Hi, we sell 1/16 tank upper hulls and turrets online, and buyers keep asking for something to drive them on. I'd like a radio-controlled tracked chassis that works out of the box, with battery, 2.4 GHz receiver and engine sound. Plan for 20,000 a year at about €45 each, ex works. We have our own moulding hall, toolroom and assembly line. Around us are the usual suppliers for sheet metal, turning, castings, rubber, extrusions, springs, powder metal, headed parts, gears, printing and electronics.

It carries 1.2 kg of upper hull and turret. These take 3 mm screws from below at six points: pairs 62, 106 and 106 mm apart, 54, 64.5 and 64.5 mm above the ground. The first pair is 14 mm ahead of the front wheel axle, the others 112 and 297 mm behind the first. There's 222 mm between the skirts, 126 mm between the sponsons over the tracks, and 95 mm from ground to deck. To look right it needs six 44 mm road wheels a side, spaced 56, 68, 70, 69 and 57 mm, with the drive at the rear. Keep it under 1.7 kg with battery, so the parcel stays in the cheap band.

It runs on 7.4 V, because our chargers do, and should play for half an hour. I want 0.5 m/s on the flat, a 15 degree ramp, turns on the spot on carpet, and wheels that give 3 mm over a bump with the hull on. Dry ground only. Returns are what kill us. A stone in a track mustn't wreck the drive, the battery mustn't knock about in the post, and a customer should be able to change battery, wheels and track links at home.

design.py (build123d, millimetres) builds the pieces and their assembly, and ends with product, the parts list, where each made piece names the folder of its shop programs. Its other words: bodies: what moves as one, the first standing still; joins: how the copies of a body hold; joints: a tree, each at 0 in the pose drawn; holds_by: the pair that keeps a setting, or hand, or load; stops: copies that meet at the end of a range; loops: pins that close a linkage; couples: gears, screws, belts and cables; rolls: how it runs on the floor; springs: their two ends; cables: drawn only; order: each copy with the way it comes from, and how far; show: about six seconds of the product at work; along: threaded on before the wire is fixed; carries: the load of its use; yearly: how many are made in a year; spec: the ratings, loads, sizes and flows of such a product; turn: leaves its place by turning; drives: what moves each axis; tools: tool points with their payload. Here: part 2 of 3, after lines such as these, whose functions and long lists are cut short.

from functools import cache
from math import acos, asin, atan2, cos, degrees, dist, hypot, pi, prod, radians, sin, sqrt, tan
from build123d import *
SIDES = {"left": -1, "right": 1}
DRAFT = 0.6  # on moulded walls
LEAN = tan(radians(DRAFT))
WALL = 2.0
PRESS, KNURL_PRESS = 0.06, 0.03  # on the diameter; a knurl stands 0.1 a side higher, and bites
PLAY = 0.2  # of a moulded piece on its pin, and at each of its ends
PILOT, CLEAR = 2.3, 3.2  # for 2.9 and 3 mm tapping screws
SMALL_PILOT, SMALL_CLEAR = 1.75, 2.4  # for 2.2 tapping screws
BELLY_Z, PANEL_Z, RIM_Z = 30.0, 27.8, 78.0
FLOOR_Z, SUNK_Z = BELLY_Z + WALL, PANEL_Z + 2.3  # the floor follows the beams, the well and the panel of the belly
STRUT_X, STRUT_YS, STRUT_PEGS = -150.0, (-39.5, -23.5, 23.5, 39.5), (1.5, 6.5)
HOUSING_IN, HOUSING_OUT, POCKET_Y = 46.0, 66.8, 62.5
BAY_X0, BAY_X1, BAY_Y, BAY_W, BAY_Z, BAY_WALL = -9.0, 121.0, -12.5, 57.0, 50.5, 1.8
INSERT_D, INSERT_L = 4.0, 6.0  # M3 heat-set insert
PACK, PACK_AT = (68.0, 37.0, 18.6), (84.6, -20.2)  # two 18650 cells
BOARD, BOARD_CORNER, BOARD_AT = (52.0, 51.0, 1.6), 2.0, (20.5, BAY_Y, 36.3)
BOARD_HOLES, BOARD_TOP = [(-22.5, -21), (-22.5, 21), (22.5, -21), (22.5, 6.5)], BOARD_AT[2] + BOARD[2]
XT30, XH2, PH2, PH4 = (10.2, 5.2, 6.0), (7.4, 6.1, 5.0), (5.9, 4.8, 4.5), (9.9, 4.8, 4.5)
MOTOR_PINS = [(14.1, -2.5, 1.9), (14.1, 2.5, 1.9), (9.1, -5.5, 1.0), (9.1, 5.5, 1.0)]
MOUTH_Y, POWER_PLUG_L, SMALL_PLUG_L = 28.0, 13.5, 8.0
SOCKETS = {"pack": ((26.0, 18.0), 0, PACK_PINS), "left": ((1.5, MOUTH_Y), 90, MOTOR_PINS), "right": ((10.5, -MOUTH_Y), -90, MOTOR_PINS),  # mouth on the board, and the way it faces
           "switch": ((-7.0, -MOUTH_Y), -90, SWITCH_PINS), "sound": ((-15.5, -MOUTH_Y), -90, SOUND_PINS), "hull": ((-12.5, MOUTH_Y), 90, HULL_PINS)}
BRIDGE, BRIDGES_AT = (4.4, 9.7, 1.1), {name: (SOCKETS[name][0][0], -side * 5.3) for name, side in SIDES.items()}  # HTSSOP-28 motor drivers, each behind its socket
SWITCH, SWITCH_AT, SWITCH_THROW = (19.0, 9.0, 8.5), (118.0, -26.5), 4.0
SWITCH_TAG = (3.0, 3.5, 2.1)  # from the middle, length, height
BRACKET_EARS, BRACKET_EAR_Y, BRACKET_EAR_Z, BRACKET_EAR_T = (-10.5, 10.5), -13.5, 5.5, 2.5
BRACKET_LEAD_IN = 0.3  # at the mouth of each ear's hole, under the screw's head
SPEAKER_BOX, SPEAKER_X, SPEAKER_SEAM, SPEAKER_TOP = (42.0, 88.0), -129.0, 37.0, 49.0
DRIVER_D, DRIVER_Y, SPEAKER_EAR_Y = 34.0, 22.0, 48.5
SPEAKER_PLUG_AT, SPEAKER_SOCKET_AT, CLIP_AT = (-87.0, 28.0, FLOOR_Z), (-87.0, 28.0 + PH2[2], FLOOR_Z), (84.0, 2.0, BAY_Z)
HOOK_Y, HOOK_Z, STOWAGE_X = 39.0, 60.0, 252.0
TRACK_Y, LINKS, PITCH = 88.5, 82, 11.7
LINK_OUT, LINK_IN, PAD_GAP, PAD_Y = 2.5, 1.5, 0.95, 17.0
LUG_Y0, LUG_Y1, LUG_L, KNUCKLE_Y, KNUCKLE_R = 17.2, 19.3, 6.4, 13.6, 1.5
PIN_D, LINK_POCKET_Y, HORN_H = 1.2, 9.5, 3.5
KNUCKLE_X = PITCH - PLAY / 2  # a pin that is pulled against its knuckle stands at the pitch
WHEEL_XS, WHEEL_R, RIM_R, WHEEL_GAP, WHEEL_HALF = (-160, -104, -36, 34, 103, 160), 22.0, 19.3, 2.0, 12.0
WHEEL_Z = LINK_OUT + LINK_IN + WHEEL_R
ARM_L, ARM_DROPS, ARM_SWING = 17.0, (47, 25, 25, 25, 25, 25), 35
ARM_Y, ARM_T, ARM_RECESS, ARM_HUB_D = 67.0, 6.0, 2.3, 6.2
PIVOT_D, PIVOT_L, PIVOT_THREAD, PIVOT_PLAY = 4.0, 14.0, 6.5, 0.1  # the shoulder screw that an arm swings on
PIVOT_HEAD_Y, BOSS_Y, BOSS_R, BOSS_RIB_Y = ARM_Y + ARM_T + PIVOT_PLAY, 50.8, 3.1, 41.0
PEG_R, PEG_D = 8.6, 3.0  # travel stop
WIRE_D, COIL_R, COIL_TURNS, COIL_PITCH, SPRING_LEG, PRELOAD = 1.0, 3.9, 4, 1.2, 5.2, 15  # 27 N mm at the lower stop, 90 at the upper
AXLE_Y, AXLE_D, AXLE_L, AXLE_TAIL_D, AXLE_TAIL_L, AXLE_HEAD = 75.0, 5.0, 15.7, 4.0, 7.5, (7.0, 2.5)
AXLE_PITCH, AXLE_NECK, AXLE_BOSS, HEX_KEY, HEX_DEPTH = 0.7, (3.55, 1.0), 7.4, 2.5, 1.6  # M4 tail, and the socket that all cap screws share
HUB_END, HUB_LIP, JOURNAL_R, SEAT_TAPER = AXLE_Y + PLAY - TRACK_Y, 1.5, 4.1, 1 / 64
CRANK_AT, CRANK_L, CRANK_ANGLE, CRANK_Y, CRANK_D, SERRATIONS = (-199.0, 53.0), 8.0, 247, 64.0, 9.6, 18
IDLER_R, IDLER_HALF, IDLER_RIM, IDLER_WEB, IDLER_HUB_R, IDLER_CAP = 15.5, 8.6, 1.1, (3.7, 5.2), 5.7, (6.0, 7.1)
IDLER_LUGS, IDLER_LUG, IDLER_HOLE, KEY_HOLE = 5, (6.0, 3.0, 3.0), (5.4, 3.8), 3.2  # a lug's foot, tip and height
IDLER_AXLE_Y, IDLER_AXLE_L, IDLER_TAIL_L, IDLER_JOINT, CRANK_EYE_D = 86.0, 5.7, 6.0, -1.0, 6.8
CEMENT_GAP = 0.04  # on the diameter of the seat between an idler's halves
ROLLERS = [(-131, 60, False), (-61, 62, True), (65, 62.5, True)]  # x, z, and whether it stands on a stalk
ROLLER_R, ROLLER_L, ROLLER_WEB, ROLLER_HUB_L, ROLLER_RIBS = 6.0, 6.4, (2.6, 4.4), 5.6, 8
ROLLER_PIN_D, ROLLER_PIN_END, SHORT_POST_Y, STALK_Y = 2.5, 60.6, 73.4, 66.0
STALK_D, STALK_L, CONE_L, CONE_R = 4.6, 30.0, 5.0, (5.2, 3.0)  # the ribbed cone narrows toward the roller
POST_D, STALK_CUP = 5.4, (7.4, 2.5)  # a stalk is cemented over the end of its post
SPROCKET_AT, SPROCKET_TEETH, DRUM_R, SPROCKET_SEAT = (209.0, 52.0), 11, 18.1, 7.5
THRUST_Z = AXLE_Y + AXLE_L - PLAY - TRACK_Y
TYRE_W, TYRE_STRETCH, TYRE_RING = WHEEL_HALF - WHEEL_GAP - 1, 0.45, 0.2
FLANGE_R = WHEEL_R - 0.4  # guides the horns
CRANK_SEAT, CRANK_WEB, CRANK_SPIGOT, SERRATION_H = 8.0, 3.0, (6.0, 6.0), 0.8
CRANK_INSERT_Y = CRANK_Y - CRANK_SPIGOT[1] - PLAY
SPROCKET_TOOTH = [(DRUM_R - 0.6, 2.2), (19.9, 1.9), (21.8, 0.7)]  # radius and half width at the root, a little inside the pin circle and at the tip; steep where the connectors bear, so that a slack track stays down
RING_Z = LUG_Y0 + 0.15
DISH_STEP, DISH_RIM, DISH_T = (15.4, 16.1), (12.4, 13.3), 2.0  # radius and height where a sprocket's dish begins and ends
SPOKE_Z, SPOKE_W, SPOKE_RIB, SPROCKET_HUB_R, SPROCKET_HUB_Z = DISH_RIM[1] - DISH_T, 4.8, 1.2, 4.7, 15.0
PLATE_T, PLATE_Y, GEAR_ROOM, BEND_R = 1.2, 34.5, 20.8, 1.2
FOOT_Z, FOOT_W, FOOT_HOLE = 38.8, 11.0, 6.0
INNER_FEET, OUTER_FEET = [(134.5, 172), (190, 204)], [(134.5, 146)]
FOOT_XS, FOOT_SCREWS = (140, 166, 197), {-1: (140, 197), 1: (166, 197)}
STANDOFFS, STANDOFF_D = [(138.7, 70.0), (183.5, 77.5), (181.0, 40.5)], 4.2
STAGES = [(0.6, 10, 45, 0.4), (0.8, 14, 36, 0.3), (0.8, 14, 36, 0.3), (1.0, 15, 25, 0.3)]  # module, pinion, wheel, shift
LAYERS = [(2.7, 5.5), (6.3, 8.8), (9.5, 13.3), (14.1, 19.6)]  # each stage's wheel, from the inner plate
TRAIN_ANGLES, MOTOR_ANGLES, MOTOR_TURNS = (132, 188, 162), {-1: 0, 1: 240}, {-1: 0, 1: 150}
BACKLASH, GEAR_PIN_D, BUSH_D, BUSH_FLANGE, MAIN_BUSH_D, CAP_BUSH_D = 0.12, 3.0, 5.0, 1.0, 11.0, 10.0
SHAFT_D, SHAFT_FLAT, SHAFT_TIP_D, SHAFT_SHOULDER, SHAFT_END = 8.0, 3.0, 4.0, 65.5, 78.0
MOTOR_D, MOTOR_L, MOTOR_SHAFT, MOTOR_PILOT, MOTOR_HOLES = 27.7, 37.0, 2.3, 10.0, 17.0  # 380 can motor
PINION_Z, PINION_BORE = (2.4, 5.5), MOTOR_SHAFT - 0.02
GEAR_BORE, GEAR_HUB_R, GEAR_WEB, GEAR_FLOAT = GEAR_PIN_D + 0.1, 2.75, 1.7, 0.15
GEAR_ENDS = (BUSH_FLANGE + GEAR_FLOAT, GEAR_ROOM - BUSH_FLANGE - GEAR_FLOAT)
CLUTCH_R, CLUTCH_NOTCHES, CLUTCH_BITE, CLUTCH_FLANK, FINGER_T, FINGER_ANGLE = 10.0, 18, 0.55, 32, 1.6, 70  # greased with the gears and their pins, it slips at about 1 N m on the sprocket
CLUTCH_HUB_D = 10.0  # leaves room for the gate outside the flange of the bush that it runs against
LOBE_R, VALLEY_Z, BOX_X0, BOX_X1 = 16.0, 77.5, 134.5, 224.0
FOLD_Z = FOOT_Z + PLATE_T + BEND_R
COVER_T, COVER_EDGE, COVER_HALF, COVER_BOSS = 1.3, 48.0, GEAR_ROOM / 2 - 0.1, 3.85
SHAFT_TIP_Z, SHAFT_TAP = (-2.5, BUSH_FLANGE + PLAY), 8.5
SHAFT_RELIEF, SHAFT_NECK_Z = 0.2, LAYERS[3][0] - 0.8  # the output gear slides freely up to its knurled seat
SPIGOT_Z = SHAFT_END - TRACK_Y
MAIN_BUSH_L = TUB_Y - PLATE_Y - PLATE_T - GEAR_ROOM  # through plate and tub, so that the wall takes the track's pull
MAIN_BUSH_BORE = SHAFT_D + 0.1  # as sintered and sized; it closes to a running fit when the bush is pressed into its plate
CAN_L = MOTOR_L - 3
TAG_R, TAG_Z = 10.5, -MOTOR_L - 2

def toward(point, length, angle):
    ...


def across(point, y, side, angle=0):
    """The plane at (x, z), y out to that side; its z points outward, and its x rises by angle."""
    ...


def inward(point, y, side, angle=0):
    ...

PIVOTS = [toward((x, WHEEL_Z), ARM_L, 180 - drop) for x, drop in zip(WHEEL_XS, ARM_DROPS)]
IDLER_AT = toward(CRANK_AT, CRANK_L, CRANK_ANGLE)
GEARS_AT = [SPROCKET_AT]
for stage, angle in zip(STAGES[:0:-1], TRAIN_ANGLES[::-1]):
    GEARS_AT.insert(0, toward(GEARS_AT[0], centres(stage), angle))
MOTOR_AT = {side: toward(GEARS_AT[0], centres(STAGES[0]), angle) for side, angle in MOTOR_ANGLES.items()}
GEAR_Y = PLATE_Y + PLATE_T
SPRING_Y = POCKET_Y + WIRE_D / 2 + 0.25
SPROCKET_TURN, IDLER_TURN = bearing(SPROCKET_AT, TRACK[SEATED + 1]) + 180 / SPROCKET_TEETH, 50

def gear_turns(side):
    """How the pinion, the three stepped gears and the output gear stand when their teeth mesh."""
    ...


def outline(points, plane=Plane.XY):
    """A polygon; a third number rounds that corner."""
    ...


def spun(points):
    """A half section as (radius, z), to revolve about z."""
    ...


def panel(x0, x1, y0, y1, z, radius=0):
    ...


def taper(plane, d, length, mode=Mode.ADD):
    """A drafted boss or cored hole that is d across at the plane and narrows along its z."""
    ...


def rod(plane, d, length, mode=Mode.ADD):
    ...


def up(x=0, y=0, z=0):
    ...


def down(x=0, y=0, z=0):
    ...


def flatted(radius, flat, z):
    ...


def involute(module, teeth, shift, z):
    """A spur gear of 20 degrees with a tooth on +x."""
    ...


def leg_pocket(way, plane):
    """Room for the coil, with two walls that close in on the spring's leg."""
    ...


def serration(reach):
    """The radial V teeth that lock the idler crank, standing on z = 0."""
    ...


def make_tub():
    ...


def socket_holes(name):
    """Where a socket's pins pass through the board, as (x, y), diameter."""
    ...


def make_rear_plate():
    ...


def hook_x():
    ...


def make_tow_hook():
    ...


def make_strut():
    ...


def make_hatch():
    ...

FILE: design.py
def make_switch_bracket():
    length, width, high = SWITCH
    with BuildPart() as bracket:
        extrude(panel(-15, 15, -6.6, 6.6, 0, 1.5), high + 1.6, taper=2)
        chamfer(bracket.edges().group_by(Axis.Z)[-1], 0.6)
        extrude(outline([(-8, 0), (-6.2, 0), (-6.3, BRACKET_EAR_Z), (-8, BRACKET_EAR_Z)], Plane.YZ), 15, both=True, mode=Mode.SUBTRACT)  # drafted the other way under the ears
        for dx in BRACKET_EARS:
            with BuildSketch(Plane.XY.offset(BRACKET_EAR_Z)):
                with Locations((dx, BRACKET_EAR_Y + 4)):
                    SlotCenterToCenter(8, 7.4, rotation=90)
            extrude(amount=BRACKET_EAR_T)
            rod(up(dx, BRACKET_EAR_Y, BRACKET_EAR_Z), CLEAR, BRACKET_EAR_T, Mode.SUBTRACT)
            chamfer(bracket.edges(Select.LAST).filter_by(GeomType.CIRCLE).sort_by(Axis.Z)[-1], BRACKET_LEAD_IN)
        extrude(panel(-length / 2 - 0.2, length / 2 + 0.2, -width / 2 - 0.2, width / 2 + 0.2, 0), high, taper=DRAFT, mode=Mode.SUBTRACT)
        for way in (-1, 1):
            extrude(panel(way * (length / 2 + 1.4), way * 13.3, -4.7, 4.7, 0), high, taper=DRAFT, mode=Mode.SUBTRACT)
        extrude(panel(-6, 6, -8, 0, 0), 4.5, taper=DRAFT, mode=Mode.SUBTRACT)
        extrude(panel(-2.6 - SWITCH_THROW / 2, 2.6 + SWITCH_THROW / 2, -2.5, 2.5, high), 2, mode=Mode.SUBTRACT)
    return bracket.part


def speaker_outline(inset, z, corner=None):
    return panel(inset - SPEAKER_BOX[0] / 2, SPEAKER_BOX[0] / 2 - inset, inset - SPEAKER_BOX[1] / 2, SPEAKER_BOX[1] / 2 - inset, z, corner or 3.5 - inset)


def make_speaker_box():
    high = SPEAKER_TOP - SPEAKER_SEAM
    with BuildPart() as box:
        extrude(speaker_outline(0, 0), high, taper=1)
        fillet(box.edges().group_by(Axis.Z)[-1], 0.8)
        with BuildSketch():
            SlotCenterToCenter(2 * SPEAKER_EAR_Y, 8, rotation=90)
            with Locations((0, SPEAKER_EAR_Y), (0, -SPEAKER_EAR_Y)):
                Circle(SMALL_CLEAR / 2, mode=Mode.SUBTRACT)
        extrude(amount=WALL)
        extrude(speaker_outline(1.8, 0), high - WALL, taper=1, mode=Mode.SUBTRACT)
        rod(down(0, DRIVER_Y, high), DRIVER_D, WALL, Mode.SUBTRACT)
        rod(down(0, -DRIVER_Y, high), DRIVER_D, 0.8, Mode.SUBTRACT)
        extrude(panel(-10, -6.5, SPEAKER_BOX[1] / 2 - 3, SPEAKER_BOX[1] / 2 + 1, 0), 3, mode=Mode.SUBTRACT)  # the cement of the seam holds the leads in this notch
    return box.part


def make_speaker_tray():
    high = SPEAKER_SEAM - FLOOR_Z
    with BuildPart() as tray:
        extrude(speaker_outline(0, 0), -high, taper=1)
        extrude(speaker_outline(2.0, 0), 1.5)  # locating lip
        extrude(speaker_outline(3.0, 1.5, 1.5), -high, taper=1, mode=Mode.SUBTRACT)
        fillet(tray.faces().filter_by(Plane.XY).sort_by(Axis.Z)[1].edges(), 1)
    return tray.part


# Track


def link_notches():
    """Where the next link's knuckles lie, as (y0, y1)."""
    return [(-LUG_Y0, 0.2 - KNUCKLE_Y), (-1.3, 1.3), (KNUCKLE_Y - 0.2, LUG_Y0)]


def make_track_link():
    with BuildPart() as link:
        extrude(panel(PAD_GAP, PITCH - PAD_GAP, -PAD_Y, PAD_Y, -LINK_OUT), LINK_OUT + LINK_IN)
        chamfer(link.edges().group_by(Axis.Z)[0], 0.3)
        extrude(panel(0, PITCH, -1.1, 1.1, -LINK_OUT), 0.9, mode=Mode.SUBTRACT)
        for side in SIDES.values():
            with BuildSketch(across((0, 0), LUG_Y0, side)):
                RectangleRounded(LUG_L, 2 * LINK_IN, 1)
            extrude(amount=LUG_Y1 - LUG_Y0)
            for x in (-2, 2):
                rod(across((x, 0), LUG_Y1, side), 1.6, 0.5)
            extrude(panel(PAD_GAP, LUG_L / 2, side * PAD_Y, side * LUG_Y0, -LINK_IN), 2 * LINK_IN)
            rod(across((PITCH, 0), KNUCKLE_Y, side), 2 * KNUCKLE_R, PAD_Y - KNUCKLE_Y)
            rod(across((0, 0), LUG_Y0, side), PIN_D - KNURL_PRESS, LUG_Y1 - LUG_Y0, Mode.SUBTRACT)
            rod(across((KNUCKLE_X, 0), KNUCKLE_Y, side), PIN_D + PLAY, PAD_Y - KNUCKLE_Y, Mode.SUBTRACT)
            rod(down(PITCH / 2, side * LINK_POCKET_Y, LINK_IN), 7, 2.5, Mode.SUBTRACT)
        for y0, y1 in link_notches():
            extrude(panel(0, KNUCKLE_R + 0.2, y0, y1, -LINK_OUT), LINK_OUT + LINK_IN, mode=Mode.SUBTRACT)
        # The centre connector is a saddle under the pin, open to the core
        with BuildSketch(Plane.XZ):
            with Locations((PITCH, 0)):
                Circle(KNUCKLE_R)
                with Locations((KNUCKLE_X - PITCH, 1.5)):
                    SlotCenterToCenter(3, PIN_D + PLAY, rotation=90, mode=Mode.SUBTRACT)
                Rectangle(4, 4, align=(Align.MIN, Align.MIN), mode=Mode.SUBTRACT)
        extrude(amount=1.1, both=True)
        loft([panel(PITCH / 2 - 2.4, PITCH / 2 + 2.4, -1.5, 1.5, LINK_IN), panel(PITCH / 2 - 1, PITCH / 2 + 1, -0.7, 0.7, LINK_IN + HORN_H)])
        with BuildSketch(Plane.XY.offset(-LINK_OUT)):
            with Locations((PITCH / 2, 0)):
                SlotOverall(5, 3.6)
        extrude(amount=2.7, mode=Mode.SUBTRACT)
    return link.part


def pin_profile(d, length, head_d, head_h):
    """A headed pin as (radius, z): the head stands on z = 0, and the tip has a lead-in."""
    return [(0, -length), (d / 2 - 0.3, -length), (d / 2, 0.8 - length), (d / 2, 0), (head_d / 2, 0), (head_d / 2, head_h * 0.7), (head_d / 2 - head_h * 0.3, head_h), (0, head_h)]


def axle_profile(length, tail):
    """A shoulder screw as (radius, z), with its shoulder on z = 0."""
    (neck_d, neck_l), (head_d, head_h) = AXLE_NECK, AXLE_HEAD
    return [(0, -tail), (AXLE_TAIL_D / 2, -tail), (AXLE_TAIL_D / 2, -neck_l), (neck_d / 2, -neck_l), (neck_d / 2, 0), (AXLE_D / 2, 0), (AXLE_D / 2, length),
            (head_d / 2, length), (head_d / 2, length + head_h - 0.5), (head_d / 2 - 0.5, length + head_h), (0, length + head_h)]


TRACK_PIN = pin_profile(PIN_D, 2 * LUG_Y1, 1.9, 0.5)
SHORT_ROLLER_PIN, LONG_ROLLER_PIN = (pin_profile(ROLLER_PIN_D, y + ROLLER_HUB_L + 2 * PLAY - ROLLER_PIN_END, 4, 0.8) for y in (SHORT_POST_Y, STALK_Y + STALK_L))
AXLE, IDLER_AXLE = axle_profile(AXLE_L, AXLE_TAIL_L), axle_profile(IDLER_AXLE_L, IDLER_TAIL_L)


def turned(profile):
    with BuildPart() as piece:
        revolve(spun(profile), Axis.Z)
    return piece.part


def make_track_pin():
    return turned(TRACK_PIN)


def make_long_roller_pin():
    return turned(LONG_ROLLER_PIN)


def make_short_roller_pin():
    return turned(SHORT_ROLLER_PIN)


def socket_head(profile):
    with BuildPart() as screw:
        revolve(spun(profile), Axis.Z)
        with BuildSketch(Plane.XY.offset(profile[-1][1])):
            RegularPolygon(HEX_KEY / 2, 6, major_radius=False)
        extrude(amount=-HEX_DEPTH, mode=Mode.SUBTRACT)
    return screw.part


def make_axle():
    """A shoulder screw: with it out the wheel comes off and bares the arm's screw."""
    return socket_head(AXLE)


def make_idler_axle():
    return socket_head(IDLER_AXLE)


# Running gear; z points outward, from the middle of the track on wheels, idlers and sprockets


def on_seat(z, grip=0.0):
    """A point on the tapered seat between an outer and an inner half."""
    return JOURNAL_R + z * SEAT_TAPER - grip / 2, z


def journal():
    """The tube of an outer half: it runs on the axle, and the inner half is pressed onto it."""
    bore, end = (AXLE_D + PLAY) / 2, HUB_END + HUB_LIP + PLAY
    mouth = bore + (THRUST_Z - end) * LEAN
    return [(bore, THRUST_Z), (mouth, end + 0.3), (mouth + 0.3, end), on_seat(end, 0.6), on_seat(end + 0.7), on_seat(0)]


def seat():
    """The bore of an inner half, with its lead-in. Its lip runs on the axle and against the arm, so both halves are shut in between the arm and the axle's head."""
    bore, floor = (AXLE_D + PLAY) / 2, HUB_END + HUB_LIP
    return [on_seat(0, -0.6), on_seat(-0.5, PRESS), on_seat(floor, PRESS), (bore, floor), (bore, HUB_END)]


def tyre_seat(radius, z, length, way=1):
    """A drafted rim from its flange outward, or the bore of its tyre. A ring in the middle keeps the tyre from walking off."""
    middle = TYRE_W / 2
    steps = ((0, 0), (middle - 1.2, 0), (middle - 0.6, TYRE_RING), (middle + 0.6, TYRE_RING), (middle + 1.2, 0), (length, 0))
    return [(radius - along * 1.2 * LEAN - deep, z + way * along) for along, deep in steps]


def make_wheel_dish():
    web, mouth, lip = WHEEL_GAP + 1.6, 5.8, WHEEL_HALF + 1.7
    with BuildPart() as rib:
        extrude(outline([(5.5, web - 0.3), (14.4, web + 1), (14.4, web + 2), (5.5, mouth)], Plane.XZ), 0.6, both=True)
    with BuildPart() as dish:
        revolve(spun([*journal(), (5.9, 0), (6, WHEEL_GAP, 0.8), (15.5, WHEEL_GAP + 1.6), (17.4, 6.4, 0.5), (17.7, WHEEL_GAP), (FLANGE_R, WHEEL_GAP), (FLANGE_R, WHEEL_GAP + 1),
                      *tyre_seat(RIM_R, WHEEL_GAP + 1, lip - WHEEL_GAP - 1.3), (RIM_R - 0.4, lip), (18.1, lip), (17.9, 8.4, 0.8), (16.6, 8), (14.6, web + 1.5), (6.2, web, 0.8), (6, mouth), (4.8, mouth), (4.6, THRUST_Z)]), Axis.Z)
        with PolarLocations(0, 10):
            add(rib.part)
    return dish.part


def make_wheel_back():
    web = 1.5 - WHEEL_HALF
    with BuildPart() as back:
        revolve(spun([*seat(), (5.6, HUB_END), (6.2, -WHEEL_HALF), (RIM_R - 0.4, -WHEEL_HALF), *tyre_seat(RIM_R, -WHEEL_GAP - 1, TYRE_W - 0.3, -1)[::-1],
                      (FLANGE_R, -WHEEL_GAP - 1), (FLANGE_R, -WHEEL_GAP), (17.9, -WHEEL_GAP), (17.7, web, 1), (5.7, web, 1), (5.5, 0)]), Axis.Z)
        with BuildSketch(Plane.XY.offset(-WHEEL_HALF)):
            with PolarLocations(11, 10):
                Rectangle(5.5, 1)
        extrude(amount=-0.5)
    return back.part


def make_tyre():
    with BuildPart() as tyre:
        revolve(spun([*tyre_seat(RIM_R - TYRE_STRETCH, 0, TYRE_W), (WHEEL_R, TYRE_W), (WHEEL_R, 0)]), Axis.Z)
        fillet([e for e in tyre.edges().filter_by(GeomType.CIRCLE) if e.radius > RIM_R + 1], 0.7)
    return tyre.part


def make_swing_arm():
    hub, eye, end = 6.2, 4.3, POCKET_Y + PIVOT_PLAY - ARM_Y
    bore = (PIVOT_D + PIVOT_PLAY) / 2
    slant = degrees(acos((hub - eye) / ARM_L))
    corners = [toward((0, 0), hub, slant), toward((0, 0), hub, -slant), toward((ARM_L, 0), eye, -slant), toward((ARM_L, 0), eye, slant)]
    with BuildPart() as arm:
        with BuildSketch():
            with BuildLine():
                ThreePointArc(corners[0], (-hub, 0), corners[1])
                Line(corners[1], corners[2])
                ThreePointArc(corners[2], (ARM_L + eye, 0), corners[3])
                Line(corners[3], corners[0])
            make_face()
        extrude(amount=ARM_T, taper=1.5)
        fillet(arm.edges().group_by(Axis.Z)[-1], 0.8)
        taper(up(ARM_L, 0, ARM_T - 1), AXLE_BOSS, AXLE_Y - ARM_Y - ARM_T + 1)
        extrude(leg_pocket(1, Plane.XY), ARM_RECESS, dir=(0, 0, 1), mode=Mode.SUBTRACT)
        with BuildSketch():
            add(outline([(7, -3.8), (ARM_L - 1, -2.9), (ARM_L - 1, 2.9), (7, 3.8)]))
            with Locations((ARM_L, 0)):
                Circle(AXLE_BOSS / 2 - 0.1, mode=Mode.SUBTRACT)
            with Locations((PEG_R - 1, 0)):
                SlotCenterToCenter(2, PEG_D + 0.4, mode=Mode.SUBTRACT)
        extrude(amount=2.9, dir=(0, 0, 1), mode=Mode.SUBTRACT)
        rod(down(PEG_R), PEG_D, 2.8)
        chamfer(arm.edges().group_by(Axis.Z)[0], 0.4)
        taper(down(z=ARM_RECESS), ARM_HUB_D, ARM_RECESS - end)  # runs through the coil
        revolve(spun([(0, end), (bore, end), (bore, ARM_T - 0.3), (bore + 0.3, ARM_T), (0, ARM_T)]), Axis.Z, mode=Mode.SUBTRACT)
        rod(up(ARM_L), AXLE_TAIL_D, AXLE_Y - ARM_Y, Mode.SUBTRACT)
    return arm.part


def torsion_spring(hand):
    rise = COIL_TURNS * COIL_PITCH
    with BuildPart() as spring:
        coil = Rot(0, 0, -90) * Edge.make_helix(COIL_PITCH, COIL_PITCH, COIL_R)
        for way, z in ((-1, 0), (1, rise)):
            heading = coil.tangent_at(0) * way
            rod(Plane((0, -COIL_R, z), z_dir=heading), WIRE_D, SPRING_LEG)
        for turn in range(COIL_TURNS):
            with BuildSketch(Plane(coil @ 0 + (0, 0, turn * COIL_PITCH), z_dir=coil % 0)):
                Circle(WIRE_D / 2)
            sweep(path=Pos(0, 0, turn * COIL_PITCH) * coil, is_frenet=True)
        if hand < 0:
            mirror(about=Plane.XZ, mode=Mode.REPLACE)
    return spring.part


def make_left_spring():
    return torsion_spring(1)


def make_right_spring():
    return torsion_spring(-1)


def idler_disc():
    """Flat web and rim of the outer half, with the lugs that stand out from the rim's edge. The hex key reaches the crank's screw through any of the oval holes."""
    (back, face), (foot, tip, high), bore = IDLER_WEB, IDLER_LUG, IDLER_R - IDLER_RIM
    with BuildPart() as gaps:
        rod(up(z=IDLER_HALF), 2 * IDLER_R + 1, high)
        for k in range(IDLER_LUGS):
            extrude(Rot(0, 0, 360 * k / IDLER_LUGS) * outline([(-foot / 2, IDLER_HALF), (foot / 2, IDLER_HALF), (tip / 2, IDLER_HALF + high), (-tip / 2, IDLER_HALF + high)], Plane.YZ),
                    IDLER_R + 1, mode=Mode.SUBTRACT)
    with BuildPart() as disc:
        revolve(spun([(JOURNAL_R, back), (bore - 0.2, back, 0.6), (bore, WHEEL_GAP), (IDLER_R, WHEEL_GAP), (IDLER_R, face - 0.8), (IDLER_R - 0.1, IDLER_HALF + high), (bore, IDLER_HALF + high),
                      (bore - 0.2, face, 0.8), (JOURNAL_R, face)]), Axis.Z)
        add(gaps.part, mode=Mode.SUBTRACT)
        with BuildSketch(Plane.XY.offset(back)):
            with PolarLocations(CRANK_L + 0.3, IDLER_LUGS, 180 / IDLER_LUGS):
                SlotOverall(*IDLER_HOLE, rotation=90)
        extrude(amount=face - back, mode=Mode.SUBTRACT)
    return disc.part


def make_idler_outer():
    """Its closed hub is cemented over that of the inner half, and shuts the axle's head in; the hex key reaches that through the hole in its middle."""
    (back, face), (ceiling, top) = IDLER_WEB, IDLER_CAP
    with BuildPart() as rib:
        extrude(outline([(4.5, face), (IDLER_R - 0.7, face), (IDLER_R - 0.7, face + 0.4), (4.5, face + 0.8)], Plane.XZ), 0.45, both=True)
    with BuildPart() as idler:
        add(idler_disc())
        revolve(spun([(0, IDLER_JOINT), (IDLER_HUB_R - 0.1, IDLER_JOINT), (IDLER_HUB_R, back), (IDLER_HUB_R + 0.4, face), (JOURNAL_R + 0.4, top, 1), (0, top)]), Axis.Z)
        with PolarLocations(0, IDLER_LUGS):
            add(rib.part)
        revolve(spun([(0, IDLER_JOINT), idler_seat(IDLER_JOINT, -0.6), idler_seat(IDLER_JOINT + 0.4, -CEMENT_GAP), (*idler_seat(ceiling, -CEMENT_GAP), 0.4), (KEY_HOLE / 2, ceiling), (KEY_HOLE / 2, top), (0, top)]), Axis.Z, mode=Mode.SUBTRACT)
        extrude(panel(0, IDLER_HUB_R + 1, -1.1, 1.1, IDLER_JOINT), 1.4, mode=Mode.SUBTRACT)  # for the key
    return idler.part


def idler_seat(z, grip=0.0):
    """A point on the tapered seat between an idler's halves."""
    return on_seat(-z, grip)[0], z


def make_idler_inner():
    """Runs on the axle, between the crank's eye and the axle's head."""
    (back, face), bore, room = IDLER_WEB, (AXLE_D + PLAY) / 2, CRANK_EYE_D / 2 + 0.3
    end, thrust = IDLER_AXLE_Y + PLAY - TRACK_Y, IDLER_AXLE_Y + IDLER_AXLE_L - PLAY - TRACK_Y
    with BuildPart() as idler:
        add(idler_disc().mirror(Plane.XY))
        revolve(spun([(bore, thrust), (bore, end + 0.3), (bore + 0.3, end), (room - 0.1, end), (room, -face), (IDLER_HUB_R, -face), (IDLER_HUB_R, -back), (IDLER_HUB_R - 0.1, IDLER_JOINT),
                      idler_seat(IDLER_JOINT), idler_seat(thrust - 0.5), idler_seat(thrust, 0.6)]), Axis.Z)
        extrude(panel(JOURNAL_R - 0.5, IDLER_HUB_R - 0.3, -1, 1, IDLER_JOINT), 1.2)  # key
    return idler.part


def make_idler_crank():
    """A round stub, whose flat web and eye lie inside the idler. Its spigot takes the track's tilting moment into the tub, so that the screw has only to keep the serrations shut."""
    eye, spigot, end = IDLER_AXLE_Y - CRANK_Y, CRANK_SPIGOT[0] / 2, -CRANK_SPIGOT[1]
    tip, web = spigot + end * LEAN, eye - IDLER_TAIL_L
    with BuildPart() as crank:
        with BuildSketch(Plane.XY.offset(web)):
            Circle(CRANK_D / 2 + 0.2)
            with Locations((CRANK_L / 2, 0)):
                SlotCenterToCenter(CRANK_L, AXLE_BOSS)
        extrude(amount=CRANK_WEB)
        revolve(spun([(0, end), (tip - 0.4, end), (tip, end + 0.4), (spigot, 0), (CRANK_D / 2, 0), (CRANK_D / 2 + 0.2, web), (0, web)]), Axis.Z)
        taper(up(CRANK_L, 0, web + CRANK_WEB), CRANK_EYE_D, IDLER_TAIL_L - CRANK_WEB)
        revolve(spun([(0, end), (CLEAR / 2 + 0.25, end), (CLEAR / 2, CRANK_SEAT), (2.9, CRANK_SEAT), (3.1, eye), (0, eye)]), Axis.Z, mode=Mode.SUBTRACT)
        rod(up(CRANK_L, 0, web), AXLE_TAIL_D, IDLER_TAIL_L, Mode.SUBTRACT)
        add(serration(CRANK_D / 2 + 0.4), mode=Mode.SUBTRACT)
    return crank.part


def make_roller():
    """One wide wheel, with a ring of small pockets between the ribs of its face."""
    (back, face), bore, hub, rim = ROLLER_WEB, (ROLLER_PIN_D + PLAY) / 2, 2.3, ROLLER_R - 1.1
    with BuildPart() as roller:
        revolve(spun([(bore, 0), (hub - 0.1, 0), (hub, back), (rim - 0.1, back), (rim, 0), (ROLLER_R - 0.4, 0), (ROLLER_R, 0.4), (ROLLER_R, ROLLER_L - 0.4), (ROLLER_R - 0.4, ROLLER_L),
                      (rim, ROLLER_L), (rim - 0.1, ROLLER_HUB_L), (rim - 0.6, ROLLER_HUB_L), (rim - 0.7, face), (hub, face), (hub - 0.1, ROLLER_HUB_L), (bore, ROLLER_HUB_L)]), Axis.Z)
        with BuildSketch(Plane.XY.offset(face)):
            with PolarLocations(3.3, ROLLER_RIBS):
                Rectangle(2.6, 0.8)
        extrude(amount=ROLLER_HUB_L - face - 0.2)
    return roller.part

def make_roller_stalk():
    """A thin sleeve on the long pin, over which the track's horns pass, and the ribbed cone that carries the roller's thrust."""
    (wide, narrow), (cup_d, cup_l), r, start = CONE_R, STALK_CUP, STALK_D / 2, STALK_L - CONE_L
    bore, waist, post = ROLLER_PIN_D / 2 + 0.02, start / 2, POST_D / 2
    with BuildPart() as rib:
        extrude(panel(r - 0.3, wide, -0.55, 0.55, start), CONE_L - 0.6, taper=DRAFT)
        extrude(outline([(wide + 0.5, start + 0.5), (wide + 0.5, STALK_L), (narrow - 0.4, STALK_L)], Plane.XZ), 1, both=True, mode=Mode.SUBTRACT)
    with BuildPart() as stalk:
        revolve(spun([(bore, waist), (bore + waist * LEAN, 0), (post, 0), (post + 0.05, -cup_l), (cup_d / 2, -cup_l), (cup_d / 2, 0), (r, 2), (r, start), (narrow + 0.6, start), (r + 0.2, STALK_L),
                      (bore + (STALK_L - waist) * LEAN, STALK_L)]), Axis.Z)
        with PolarLocations(0, ROLLER_RIBS):
            add(rib.part)
    return stalk.part


def sprocket_drum():
    """Drum, shallow dish, three ribbed spokes and tooth ring of the outer half; the teeth drive the links' end connectors."""
    (step_r, step_z), (rim_r, rim_z) = DISH_STEP, DISH_RIM
    with BuildPart() as spoke:
        extrude(panel(SPROCKET_HUB_R - 1, step_r - 0.8, -SPOKE_W / 2, SPOKE_W / 2, SPOKE_Z), SPROCKET_HUB_Z - 0.3 - SPOKE_Z, taper=1)
        extrude(panel(0, step_r, SPOKE_RIB - SPOKE_W / 2, SPOKE_W / 2 - SPOKE_RIB, rim_z - 0.4), DISH_T, mode=Mode.SUBTRACT)
        revolve(spun([(rim_r + 0.5, SPOKE_Z), (DRUM_R, SPOKE_Z), (DRUM_R, step_z)]), Axis.Z, mode=Mode.SUBTRACT)
    with BuildSketch() as tooth:
        with BuildLine():
            flanks = [ThreePointArc(*((r, way * half) for r, half in SPROCKET_TOOTH)) for way in (-1, 1)]
            for end in (0, 1):
                Line(flanks[0] @ end, flanks[1] @ end)
        make_face()
    with BuildPart() as drum:
        revolve(spun([(rim_r, SPOKE_Z), (rim_r + 1, SPOKE_Z), (16.1, step_z - 1.9, 0.9), (16.3, 3), (DRUM_R - 0.3, 3), (DRUM_R - 0.1, RING_Z), (DRUM_R - 0.1, LUG_Y1), (16.7, LUG_Y1),
                      (16.5, step_z, 0.6), (step_r, step_z), (rim_r + 0.1, rim_z)]), Axis.Z)
        with PolarLocations(0, 3):
            add(spoke.part)
        with BuildSketch(Plane.XY.offset(RING_Z)):
            with PolarLocations(0, SPROCKET_TEETH):
                add(tooth.sketch)
        extrude(amount=LUG_Y1 - RING_Z)
    return drum.part


def make_sprocket_outer():
    with BuildPart() as half:
        revolve(spun([(0, 0), (SPROCKET_HUB_R, 0), (SPROCKET_HUB_R + 0.15, SPOKE_Z), (SPROCKET_HUB_R, SPROCKET_HUB_Z), (0, SPROCKET_HUB_Z)]), Axis.Z)
        add(sprocket_drum())
        extrude(flatted(SHAFT_D / 2, SHAFT_FLAT, SPIGOT_Z), -SPIGOT_Z, taper=-DRAFT)
        revolve(spun([(0, SPIGOT_Z), (CLEAR / 2 + 0.3, SPIGOT_Z), (CLEAR / 2, SPROCKET_SEAT), (2.93, SPROCKET_SEAT), (3.05, SPROCKET_HUB_Z), (0, SPROCKET_HUB_Z)]), Axis.Z, mode=Mode.SUBTRACT)
    return half.part


def make_sprocket_inner():
    end = SHAFT_SHOULDER + 0.1 - TRACK_Y  # the screw clamps the outer half on the shaft's end, and that shuts this half in
    with BuildPart() as half:
        revolve(spun([(0, 0), (6.3, 0), (6.5, -SPOKE_Z), (6.2, end), (0, end)]), Axis.Z)
        add(sprocket_drum().mirror(Plane.XY))
        for length in (-SPIGOT_Z, end - SPIGOT_Z):
            extrude(flatted(SHAFT_D / 2 + 0.06, SHAFT_FLAT + 0.06, SPIGOT_Z), length, taper=-DRAFT, mode=Mode.SUBTRACT)
    return half.part


# Gearboxes; z points outward from the inner face of the inner plate


def gearbox_crown(inset=0.0, bottom=FOLD_Z + 1.5):
    """The lobed outline that plates and cover share, in the tub's x and z."""
    with BuildSketch() as crown:
        add(outline([(BOX_X0 + inset, bottom), (BOX_X1 - 5 - inset, bottom), (BOX_X1 - inset, bottom + 5), (BOX_X1 - inset, 62.5 - inset * 0.6), (185.8 - inset * 0.45, 82 - inset * 0.9),
                     (STANDOFFS[1][0], VALLEY_Z - inset), (GEARS_AT[0][0], VALLEY_Z - inset), (GEARS_AT[0][0], 74.2 - inset), (STANDOFFS[0][0], 74.2 - inset), (BOX_X0 + inset, STANDOFFS[0][1])]))
        for centre, radius in ((GEARS_AT[0], LOBE_R), (STANDOFFS[0], 4.2), (STANDOFFS[1], 5.05)):
            with Locations(centre):
                Circle(radius - inset)
    return crown.sketch


def plate_holes(side, inner):
    """The holes in a plate's upright, as (x, z), diameter. Standoffs are clinched into the plate on the right of each gearbox."""
    clinched = (side > 0) != inner
    holes = [(at, STANDOFF_D if clinched else 3.4) for at in STANDOFFS] + [(at, BUSH_D - PRESS) for at in GEARS_AT[:3]]
    holes.append((SPROCKET_AT, (CAP_BUSH_D if inner else MAIN_BUSH_D) - PRESS))
    if inner:
        holes += [(MOTOR_AT[side], MOTOR_PILOT + 0.1), *((at, 2.7) for at in motor_screws(side))]
    return holes


def motor_screws(side):
    return [toward(MOTOR_AT[side], way * MOTOR_HOLES / 2, MOTOR_TURNS[side]) for way in (-1, 1)]


def plate_upright(inner):
    with BuildSketch() as upright:
        add(gearbox_crown())
        for x0, x1 in INNER_FEET if inner else OUTER_FEET:
            add(panel(x0, x1, FOLD_Z, FOLD_Z + 2, 0))
        with Locations((STANDOFFS[2][0], STANDOFFS[2][1] + 1)):
            RectangleRounded(11, 11, 3)
    return upright.sketch


def gearbox_plate(side, inner):
    """Drawn as it is stamped: x and y are the tub's x and z, and the feet turn toward the middle of the tub."""
    face, outer = PLATE_T * (side > 0), BEND_R + PLATE_T
    with BuildPart() as plate:
        with BuildSketch():
            add(plate_upright(inner))
            for at, d in plate_holes(side, inner):
                with Locations(at):
                    Circle(d / 2, mode=Mode.SUBTRACT)
        extrude(amount=PLATE_T, dir=(0, 0, 1))
        for x0, x1 in INNER_FEET if inner else OUTER_FEET:
            centre = (FOLD_Z, face + side * BEND_R)
            with BuildSketch(Plane.YZ.offset(x0)):
                with BuildLine():
                    RadiusArc((FOLD_Z, face), (FOOT_Z + PLATE_T, centre[1]), side * BEND_R)
                    Polyline((FOOT_Z + PLATE_T, centre[1]), (FOOT_Z + PLATE_T, face + side * FOOT_W), (FOOT_Z, face + side * FOOT_W), (FOOT_Z, centre[1]))
                    RadiusArc((FOOT_Z, centre[1]), (FOLD_Z, face - side * PLATE_T), -side * outer)
                    Line((FOLD_Z, face - side * PLATE_T), (FOLD_Z, face))
                make_face()
            extrude(amount=x1 - x0, dir=(1, 0, 0))
        for x in FOOT_XS if inner else ():
            rod(Plane((x, FOOT_Z, face + side * FOOT_HOLE), z_dir=(0, 1, 0)), CLEAR, PLATE_T, Mode.SUBTRACT)
    return plate.part


def make_left_motor_plate():
    return gearbox_plate(-1, True)


def make_right_motor_plate():
    return gearbox_plate(1, True)


def make_left_wall_plate():
    return gearbox_plate(-1, False)


def make_right_wall_plate():
    return gearbox_plate(1, False)


def make_gear_cover():
    with BuildPart() as cover:
        with BuildSketch():
            add(gearbox_crown(0, COVER_EDGE - 10))
            add(gearbox_crown(COVER_T, COVER_EDGE - 10), mode=Mode.SUBTRACT)
            add(panel(BOX_X0 - 1, BOX_X1 + 1, 0, COVER_EDGE, 0), mode=Mode.SUBTRACT)
            with Locations(*STANDOFFS[:2]):
                Circle(COVER_BOSS)
            x, z = STANDOFFS[0]
            add([panel(BOX_X0 + 0.5, x, z - COVER_BOSS, z, 0), panel(x, x + COVER_BOSS, z, z + 3.7, 0)])
        extrude(amount=COVER_HALF, dir=(0, 0, 1), taper=DRAFT)
        for at in STANDOFFS[:2]:
            with Locations(at):
                Cone((STANDOFF_D + PLAY) / 2, (STANDOFF_D + PLAY) / 2 + COVER_HALF * LEAN, COVER_HALF, align=(Align.CENTER, Align.CENTER, Align.MIN), mode=Mode.SUBTRACT)
        mirror(about=Plane.XY)
    return cover.part


def clutch_vee(reach):
    """A flank each way, shallow enough that a leading finger doesn't lock itself, with a flat crest at that radius."""
    foot = 0.15 + 1.3 / tan(radians(CLUTCH_FLANK))
    return outline([(reach, -0.15), (reach, 0.15), (reach - 1.3, foot), (reach - 1.3, -foot)])


def clutch_fingers(z):
    """Two spokes with two springy fingers each, one leading and one trailing, so that the clutch slips alike both ways."""
    radius, span = CLUTCH_R - 0.25 - FINGER_T / 2, FINGER_ANGLE + 11
    with BuildSketch(Plane.XY.offset(z)) as sketch:
        Circle(CLUTCH_R - 3.2)
        Rectangle(2 * radius, 2)
        for spoke in (0, 180):
            add(SlotArc(Edge.make_circle(radius, start_angle=spoke - span, end_angle=spoke + span), FINGER_T, mode=Mode.PRIVATE))
            for way in (-1, 1):
                add(clutch_vee(CLUTCH_R + CLUTCH_BITE), rotation=spoke + way * FINGER_ANGLE)
    return sketch.sketch


def make_clutch_wheel():
    """The first wheel turns on the hub of the first gear, and drives it through the notches in its rim: a blocked track makes the fingers ratchet."""
    (module, _, teeth, shift), (z0, z1) = STAGES[0], LAYERS[0]
    floor = z1 - GEAR_WEB - GEAR_FLOAT
    with BuildPart() as wheel:
        extrude(involute(module, teeth, -shift, z0), z1 - z0)
        taper(down(z=z0), CLUTCH_HUB_D, z0 - GEAR_ENDS[0])
        with BuildSketch(Plane.XY.offset(floor)):
            Circle(CLUTCH_R)
            with PolarLocations(0, CLUTCH_NOTCHES, FINGER_ANGLE):
                add(clutch_vee(CLUTCH_R + CLUTCH_BITE + 0.05))
        extrude(amount=z1 - floor, mode=Mode.SUBTRACT)
        rod(up(), 2 * GEAR_HUB_R + 0.35, z1, Mode.SUBTRACT)
    return wheel.part


def stepped_gear(k):
    """The wheel of stage k, or the clutch's fingers in its place, with the pinion of the next."""
    (module, _, teeth, shift), (next_module, pinion, _, next_shift) = STAGES[k:k + 2]
    (z0, z1), z2, (foot, top) = LAYERS[k], min(LAYERS[k + 1][1] + 0.2, GEAR_ENDS[1] - 0.2), GEAR_ENDS
    rim, web, bore, slope = module * (teeth / 2 - 1.25 - shift) - 2, z1 - GEAR_WEB, GEAR_BORE / 2, tan(radians(1))
    with BuildPart() as gear:
        if k:
            extrude(involute(module, teeth, -shift, z0), z1 - z0)
            revolve(spun([(0, z0), (rim, z0), (rim - 0.2, web), (0, web)]), Axis.Z, mode=Mode.SUBTRACT)
        else:
            extrude(clutch_fingers(web), GEAR_WEB)
        extrude(involute(next_module, pinion, next_shift, z1), z2 - z1)
        if k == 2:
            taper(down(z=z2), 2 * GEAR_HUB_R + 2.3, z2 - z1, Mode.SUBTRACT)
        revolve(spun([(0, foot), (GEAR_HUB_R, foot), (GEAR_HUB_R + (web - foot) * slope, web), (GEAR_HUB_R + (top - z1) * slope, z1), (GEAR_HUB_R, top), (0, top)]), Axis.Z)
        revolve(spun([(0, foot), (bore + 0.3, foot), (bore, foot + 0.3), (bore, top), (0, top)]), Axis.Z, mode=Mode.SUBTRACT)
    return gear.part


def make_first_gear():
    return stepped_gear(0)


def make_second_gear():
    return stepped_gear(1)


def make_third_gear():
    return stepped_gear(2)


def make_output_gear():
    module, _, teeth, shift = STAGES[3]
    z0, z1 = LAYERS[3]
    with BuildPart() as gear:
        extrude(involute(module, teeth, -shift, z0), z1 - z0)
        extrude(flatted((SHAFT_D - KNURL_PRESS) / 2, SHAFT_FLAT, z0), z1 - z0, mode=Mode.SUBTRACT)
    return gear.part


def make_pinion():
    module, teeth, _, shift = STAGES[0]
    with BuildPart() as pinion:
        extrude(involute(module, teeth, shift, PINION_Z[0]), PINION_Z[1] - PINION_Z[0])
        rod(up(), PINION_BORE, PINION_Z[1], Mode.SUBTRACT)
    return pinion.part


def make_output_shaft():
    r, neck, tip, end = SHAFT_D / 2, (SHAFT_D - SHAFT_RELIEF) / 2, SHAFT_TIP_D / 2, SHAFT_END - GEAR_Y
    with BuildPart() as shaft:
        revolve(spun([(0, SHAFT_TIP_Z[0]), (tip - 0.3, SHAFT_TIP_Z[0]), (tip, SHAFT_TIP_Z[0] + 0.3), (tip, SHAFT_TIP_Z[1]), (neck - 0.4, SHAFT_TIP_Z[1]), (neck, SHAFT_TIP_Z[1] + 0.4),
                      (neck, SHAFT_NECK_Z), (r, LAYERS[3][0]), (r, end - 0.5), (r - 0.5, end), (1.5, end), (1.5, end - SHAFT_TAP), (1.25, end - SHAFT_TAP), (1.25, end - SHAFT_TAP - 2), (0, end - SHAFT_TAP - 2.75)]), Axis.Z)
        for z0, z1 in ((0, LAYERS[3][1]), (SHAFT_SHOULDER - GEAR_Y, end)):
            extrude(panel(SHAFT_FLAT, r + 1, -r, r, z0), z1 - z0, mode=Mode.SUBTRACT)
    return shaft.part


def make_pin_bush():
    """Its flange lies between plate and gear, and its lip shuts the gear's pin in."""
    r, bore, floor = BUSH_D / 2, (GEAR_PIN_D - PRESS) / 2, 0.5 - PLATE_T
    return turned([(1, -PLATE_T), (r - 0.2, -PLATE_T), (r, 0.3 - PLATE_T), (r, 0), (r + 1, 0), (r + 1, BUSH_FLANGE), (bore + 0.2, BUSH_FLANGE), (bore, BUSH_FLANGE - 0.3), (bore, floor), (1, floor)])


def make_cap_bush():
    """Carries the tip of the output shaft; a barb behind the plate keeps it in."""
    r, bore, barb = CAP_BUSH_D / 2, (SHAFT_TIP_D + PLAY) / 2, -PLATE_T - 0.1
    return turned([(1, -4), (r - 0.3, -4), (r + 0.15, barb - 0.5), (r + 0.15, barb - 0.2), (r, barb), (r, 0), (r + 1, 0), (r + 1, BUSH_FLANGE), (bore, BUSH_FLANGE), (bore, -2.9), (1, -2.9)])


def make_main_bush():
    return turned([(MAIN_BUSH_BORE / 2, -MAIN_BUSH_L), (MAIN_BUSH_D / 2, -MAIN_BUSH_L), (MAIN_BUSH_D / 2, 0), (7, 0), (7, BUSH_FLANGE), (MAIN_BUSH_BORE / 2, BUSH_FLANGE)])


def make_receiver_board():
    with BuildPart() as board:
        with BuildSketch():
            RectangleRounded(*BOARD[:2], BOARD_CORNER)
            with Locations(*BOARD_HOLES):
                Circle(SMALL_CLEAR / 2, mode=Mode.SUBTRACT)
            for name in SOCKETS:
                for at, d in socket_holes(name):
                    with Locations(at):
                        Circle(d / 2, mode=Mode.SUBTRACT)
        extrude(amount=BOARD[2])
    return board.part


# Bought parts


def pan_screw(d, length, head_d, head_h, tapping=False):
    point = (0.1 * d, 0.8 * d) if tapping else (0.38 * d, 0.12 * d)
    with BuildPart() as screw:
        revolve(spun([(0, -length), (point[0], -length), (d / 2, point[1] - length), (d / 2, 0), (head_d / 2, 0), (head_d / 2, head_h / 2), (head_d * 0.3, head_h), (0, head_h)]), Axis.Z)
        with BuildSketch(Plane.XY.offset(head_h)):
            Rectangle(head_d * 0.55, d / 4)
            Rectangle(d / 4, head_d * 0.55)
        extrude(amount=-head_h * 0.6, mode=Mode.SUBTRACT)
    return screw.part


def make_pivot_screw():
    with BuildPart() as screw:
        add(pan_screw(3, PIVOT_L + PIVOT_THREAD, 5.2, 2.4, True))
        rod(down(), PIVOT_D, PIVOT_L)
        rod(up(), 8, 0.7)
    return screw.part


def cap_screw(length):
    return socket_head([(0, -length), (1.15, -length), (1.5, 0.4 - length), (1.5, 0), (2.75, 0), (2.75, 2.7), (2.5, 3), (0, 3)])


def ring(bore, d, length):
    return turned([(bore / 2, 0), (d / 2, 0), (d / 2, length), (bore / 2, length)])


def make_motor_can():
    r = MOTOR_D / 2
    with BuildPart() as can:
        revolve(spun([(MOTOR_SHAFT / 2 + 0.03, 2.5), (MOTOR_PILOT / 2 - 0.5, 2.5), (MOTOR_PILOT / 2, 2), (MOTOR_PILOT / 2, 0), (r - 1, 0), (r, -1), (r, -CAN_L), (r - 0.9, -CAN_L), (r - 0.9, -3.5), (MOTOR_SHAFT / 2 + 0.03, -3.5)]), Axis.Z)
        with PolarLocations(MOTOR_HOLES / 2, 2):
            Cylinder(1.25, 7, mode=Mode.SUBTRACT)
        for angle, z, wide, long in ((40, -27.5, 11, 3.2), (18, -7, 2.6, 2.6), (8, -17, 2.4, 7), (42, -15, 1.4, 5), (75, -4.5, 2.6, 1.6), (90, -CAN_L, 3, 3)):
            with BuildSketch(Plane((0, 0, z), x_dir=(-sin(radians(angle)), cos(radians(angle)), 0), z_dir=(cos(radians(angle)), sin(radians(angle)), 0))):
                RectangleRounded(wide, long, min(wide, long) * 0.4)
            extrude(amount=r, both=True, mode=Mode.SUBTRACT)
    return can.part


def make_motor_cap():
    r = MOTOR_D / 2
    with BuildPart() as cap:
        revolve(spun([(MOTOR_SHAFT / 2 + 0.03, -CAN_L), (r - 0.1, -CAN_L), (r - 0.1, 0.6 - MOTOR_L), (r - 0.7, -MOTOR_L), (5, -MOTOR_L), (4.5, TAG_Z), (MOTOR_SHAFT / 2 + 0.03, TAG_Z)]), Axis.Z)
        with BuildSketch(Plane.XY.offset(-MOTOR_L)):
            with PolarLocations(TAG_R, 2):
                Rectangle(0.8, 3)
        extrude(amount=TAG_Z + MOTOR_L)
        with BuildSketch(Plane.XY.offset(-MOTOR_L)):
            with PolarLocations(9, 6, 30):
                Circle(0.8)
        extrude(amount=2, mode=Mode.SUBTRACT)
    return cap.part


def make_motor_rotor():
    r, tip = MOTOR_SHAFT / 2, PLATE_T + PINION_Z[1]
    return turned([(0, TAG_Z - 0.4), (r, TAG_Z - 0.4), (r, 0.3 - CAN_L), (4, 0.3 - CAN_L), (4, -30), (11.5, -30), (11.5, -4.5), (3, -4.5), (3, -3.7), (r, -3.7), (r, tip - 0.3), (r - 0.3, tip), (0, tip)])


def make_speaker_frame():
    r = DRIVER_D / 2
    return turned([(0, -12.5), (9, -12.5), (9, -7), (r - 1, -1.5), (r + 1, -1.5), (r + 1, 0), (r - 0.1, 0), (r - 0.1, 0.6), (r - 1.2, 0.6), (r - 1.8, 1.5), (r - 3, 1.7), (r - 4.2, 1.2), (r - 4.7, 0), (0, 0)])


def make_speaker_cone():
    with BuildPart() as cone:
        with BuildSketch(Plane.XZ):
            with BuildLine():
                Polyline((0, 1.8), (0, 0), (DRIVER_D / 2 - 4.8, 0), (DRIVER_D / 2 - 4.8, 0.4))
                TangentArc((0, 1.8), (DRIVER_D / 2 - 4.8, 0.4), tangent=(1, 0))
            make_face()
        revolve(axis=Axis.Z)
    return cone.part


def make_switch_body():
    length, width, high = SWITCH
    with BuildPart() as body:
        extrude(panel(-length / 2, length / 2, -width / 2, width / 2, 0), high)
        extrude(panel(-4 - SWITCH_THROW / 2, 4 + SWITCH_THROW / 2, -2.6, 2.6, high - 3), 2, mode=Mode.SUBTRACT)
        extrude(panel(-2.1 - SWITCH_THROW / 2, 2.1 + SWITCH_THROW / 2, -2.1, 2.1, high - 1), 1, mode=Mode.SUBTRACT)
        for x in (-SWITCH_TAG[0], SWITCH_TAG[0]):
            extrude(panel(x - 1, x + 1, -width / 2 - SWITCH_TAG[1], -width / 2, SWITCH_TAG[2]), 0.3, both=True)
    return body.part


def make_switch_slider():
    with BuildPart() as slider:
        extrude(panel(-4, 4, -2.55, 2.55, SWITCH[2] - 2.95), 1.9)
        extrude(panel(-2, 2, -2, 2, SWITCH[2] - 1.05), 5)
        with Locations((0, 0, SWITCH[2] + 3.95)):
            with GridLocations(1.3, 1, 3, 1):
                Box(0.5, 4, 0.6, mode=Mode.SUBTRACT)
    return slider.part


def make_battery():
    with BuildPart() as pack:
        with BuildSketch(Plane.YZ):
            SlotOverall(*PACK[1:])
        extrude(amount=PACK[0] / 2, both=True)
    return pack.part


def keyed(kind):
    """The section in which two halves of a connector mate; its upper corners are cut off."""
    y, z0, z1 = kind[0] / 2 - 0.7, 0.7, kind[1] - 0.7
    return outline([(-y, z0), (y, z0), (y, z1 - 1), (y - 1, z1), (1 - y, z1), (-y, z1 - 1)], Plane.YZ)


def connector(kind, shrouded, length, pins=()):
    """One half, with a shroud or a tongue, and with pins if it is for the board. It lies on z = 0 with its mouth at x = 0, facing +x."""
    width, high, depth = kind
    with BuildPart() as housing:
        extrude(panel(-length, 0 if shrouded else -depth, -width / 2, width / 2, 0), high)
        extrude(keyed(kind), depth, dir=(-1, 0, 0), mode=Mode.SUBTRACT if shrouded else Mode.ADD)
        for back, aside, hole in pins:
            if abs(aside) > width / 2:
                rod(up(-back, aside), 1.6, 0.6)
            rod(down(-back, aside), hole - 0.2, BOARD[2] + 1)
    return housing.part


def board_socket(kind, shrouded, pins):
    return connector(kind, shrouded, pins[0][0] + 1.4, pins)


def make_bridge_driver():
    width, length, high = BRIDGE
    with BuildPart() as chip:
        extrude(panel(-width / 2, width / 2, -length / 2, length / 2, 0), high, taper=8)
        with BuildSketch():
            with GridLocations(1, 0.65, 1, 14):
                Rectangle(width + 2, 0.25)
        extrude(amount=0.3)
    return chip.part


def make_lead_clip():
    with BuildPart() as clip:
        extrude(panel(-5, 5, -5, 5, 0, 1.5), 0.8)
        extrude(outline([(3, 0.8), (4, 0.8), (4, 5), (8, 6.4), (22, 5.4), (26, 1), (26, -7), (27, -7), (27, 1.4), (22.5, 6.4), (7.8, 7.4), (3, 5.7)], Plane.YZ), 2, both=True)
    return clip.part


def lead(d, colour, *points):
    """An insulated lead through points on the tub."""
    ways = [(Vector(b) - Vector(a)).normalized() for a, b in zip(points, points[1:])]
    ways = [ways[0], *((a + b).normalized() for a, b in zip(ways, ways[1:])), ways[-1]]
    return {"d": d, "finish": colour + " plastic", "through": [["tub", list(point), list(way)] for point, way in zip(points, ways)]}


def twisted(d, first, last, *points):
    """A red and a black lead, wound round each other on their way between two pairs of terminals."""
    path = Edge.make_spline([Vector(point) for point in points])
    count = int(path.length / 5)
    wound = lambda k, phase: tuple(Plane(path @ (k / count), z_dir=path % (k / count), x_dir=(path % (k / count)).cross(Vector(0, 0.6, 0.8))).from_local_coords(toward((0, 0), 0.55 * d, 90 * k + phase)))
    return [lead(d, colour, *first[n], *(wound(k, 180 * n) for k in range(count + 1)), last[n]) for n, colour in enumerate(("red", "black"))]


def socket_place(name):
    (x, y), angle, _ = SOCKETS[name]
    return Location((BOARD_AT[0] + x, BOARD_AT[1] + y, BOARD_TOP), (0, 0, angle))


def plug_place(name, kind):
    return socket_place(name) * Location((-kind[2], 0, 0), (0, 0, 180))


def tail(place, kind, length, aside, straight=2.5):
    """Where a lead leaves the back of a plug."""
    return [tuple((place * Pos(-length - back, aside, kind[1] / 2)).position) for back in (0, straight)]


def motor_tag(side, way):
    x, z = toward(MOTOR_AT[side], way * TAG_R, MOTOR_TURNS[side])
    return x, side * (PLATE_Y + TAG_Z), z


def switch_tag(way):
    return SWITCH_AT[0] + way * SWITCH_TAG[0], SWITCH_AT[1] - SWITCH[1] / 2 - SWITCH_TAG[1], BAY_Z + SWITCH_TAG[2]


BOTH = tuple(SIDES.values())
WHEELS = [(side, (x, WHEEL_Z), pivot, -drop) for side in BOTH for x, pivot, drop in zip(WHEEL_XS, PIVOTS, ARM_DROPS)]
ROLLER_PLACES = [(side, (x, z), (STALK_Y + STALK_L if stalked else SHORT_POST_Y) + PLAY) for side in BOTH for x, z, stalked in ROLLERS]
TURNS = {side: gear_turns(side) for side in BOTH}
WALL_PLATE_Y = GEAR_Y + GEAR_ROOM
PLUGS = {name: (plug_place(name, kind), kind, length) for name, kind, length in (
    ("pack", XT30, POWER_PLUG_L), ("left", XT30, POWER_PLUG_L), ("right", XT30, POWER_PLUG_L), ("switch", XH2, SMALL_PLUG_L), ("sound", PH2, SMALL_PLUG_L))}
PLUGS |= {"speaker": (Location(SPEAKER_PLUG_AT, (0, 0, -90)), PH2, SMALL_PLUG_L), "sound end": (Location(SPEAKER_SOCKET_AT, (0, 0, 90)), PH2, SMALL_PLUG_L)}

if __name__ == "__main__":
    strut, hook, arm, axle = make_strut(), make_tow_hook(), make_swing_arm(), make_axle()
    left_spring, right_spring = make_left_spring(), make_right_spring()
    dish, back, tyre, roller = make_wheel_dish(), make_wheel_back(), make_tyre(), make_roller()
    long_pin, short_pin, link, track_pin = make_long_roller_pin(), make_short_roller_pin(), make_track_link(), make_track_pin()
    crank, idler_outer, idler_inner, idler_axle, stalk = make_idler_crank(), make_idler_outer(), make_idler_inner(), make_idler_axle(), make_roller_stalk()
    sprocket_outer, sprocket_inner, sprocket_screw = make_sprocket_outer(), make_sprocket_inner(), cap_screw(25)
    cover, pinion, output_gear, shaft = make_gear_cover(), make_pinion(), make_output_gear(), make_output_shaft()
    clutch_wheel, gears = make_clutch_wheel(), (make_first_gear(), make_second_gear(), make_third_gear())
    pin_bush, cap_bush, main_bush = make_pin_bush(), make_cap_bush(), make_main_bush()
    can, motor_cap, rotor = make_motor_can(), make_motor_cap(), make_motor_rotor()
    screw, short_screw = (pan_screw(2.9, length, 5.5, 2.4, True) for length in (9.5, 8))
    small_screw, board_screw = (pan_screw(2.2, length, 4.2, 1.8, True) for length in (6.5, 13))
    machine_screw, motor_screw, crank_screw = pan_screw(3, 8, 5.6, 2.4), pan_screw(2.5, 4, 5, 2.1), cap_screw(20)
    pivot_screw, standoff, insert = make_pivot_screw(), ring(3, STANDOFF_D, GEAR_ROOM + PLATE_T), ring(3, INSERT_D, -INSERT_L)
    motor_socket, motor_plug, small_plug = board_socket(XT30, False, MOTOR_PINS), connector(XT30, True, POWER_PLUG_L), connector(PH2, False, SMALL_PLUG_L)
    bridge, gear_pin = make_bridge_driver(), turned([(0, 0), (1.2, 0), (1.5, 0.3), (1.5, 21.7), (1.2, 22), (0, 22)])
    assembly = Compound(children=[
        Location() * make_tub(),  # Tub-1
        Location() * make_rear_plate(),  # Rear plate-1
        Location() * make_hatch(),  # Battery hatch-1
        *[Location((STRUT_X, y, BELLY_Z)) * strut for y in STRUT_YS],  # Dozer strut
        *[Location((hook_x(), side * HOOK_Y, HOOK_Z), (90, 0, 0)) * hook for side in BOTH],  # Tow hook
        *[across(pivot, ARM_Y, side, angle).location * arm for side, _, pivot, angle in WHEELS],  # Swing arm
        *[across(pivot, SPRING_Y, side, angle).location * left_spring for side, _, pivot, angle in WHEELS[:6]],  # Left spring
        *[across(pivot, SPRING_Y, side, angle).location * right_spring for side, _, pivot, angle in WHEELS[6:]],  # Right spring
        *[across(pivot, PIVOT_HEAD_Y, side).location * pivot_screw for side, _, pivot, _ in WHEELS],  # Pivot screw
        *[across(at, TRACK_Y, side).location * dish for side, at, _, _ in WHEELS],  # Wheel dish
        *[across(at, TRACK_Y, side).location * back for side, at, _, _ in WHEELS],  # Wheel back
        *[across(at, TRACK_Y + WHEEL_GAP + 1, side).location * tyre for side, at, _, _ in WHEELS],  # Tyre
        *[inward(at, TRACK_Y - WHEEL_GAP - 1, side) * tyre for side, at, _, _ in WHEELS],  # Tyre
        *[across(at, AXLE_Y, side).location * axle for side, at, _, _ in WHEELS],  # Axle
        *[across(IDLER_AT, IDLER_AXLE_Y, side).location * idler_axle for side in BOTH],  # Idler axle
        *[across(CRANK_AT, CRANK_Y, side, CRANK_ANGLE).location * crank for side in BOTH],  # Idler crank
        *[across(CRANK_AT, CRANK_Y + CRANK_SEAT, side).location * crank_screw for side in BOTH],  # Crank screw
        *[across(CRANK_AT, CRANK_INSERT_Y, side).location * insert for side in BOTH],  # Crank insert
        *[across(IDLER_AT, TRACK_Y, side, IDLER_TURN).location * idler_outer for side in BOTH],  # Idler outer half
        *[across(IDLER_AT, TRACK_Y, side, IDLER_TURN).location * idler_inner for side in BOTH],  # Idler inner half
        *[across(at, y, side).location * roller for side, at, y in ROLLER_PLACES],  # Return roller
        *[across((x, z), STALK_Y, side).location * stalk for side in BOTH for x, z, _ in ROLLERS[1:]],  # Roller stalk
        *[across(ROLLERS[0][:2], ROLLER_PIN_END - SHORT_ROLLER_PIN[0][1], side).location * short_pin for side in BOTH],  # Short roller pin
        *[across((x, z), ROLLER_PIN_END - LONG_ROLLER_PIN[0][1], side).location * long_pin for side in BOTH for x, z, _ in ROLLERS[1:]],  # Long roller pin
        *[across(SPROCKET_AT, TRACK_Y, side, SPROCKET_TURN).location * sprocket_inner for side in BOTH],  # Sprocket inner half
        *[across(SPROCKET_AT, TRACK_Y, side, SPROCKET_TURN).location * sprocket_outer for side in BOTH],  # Sprocket outer half
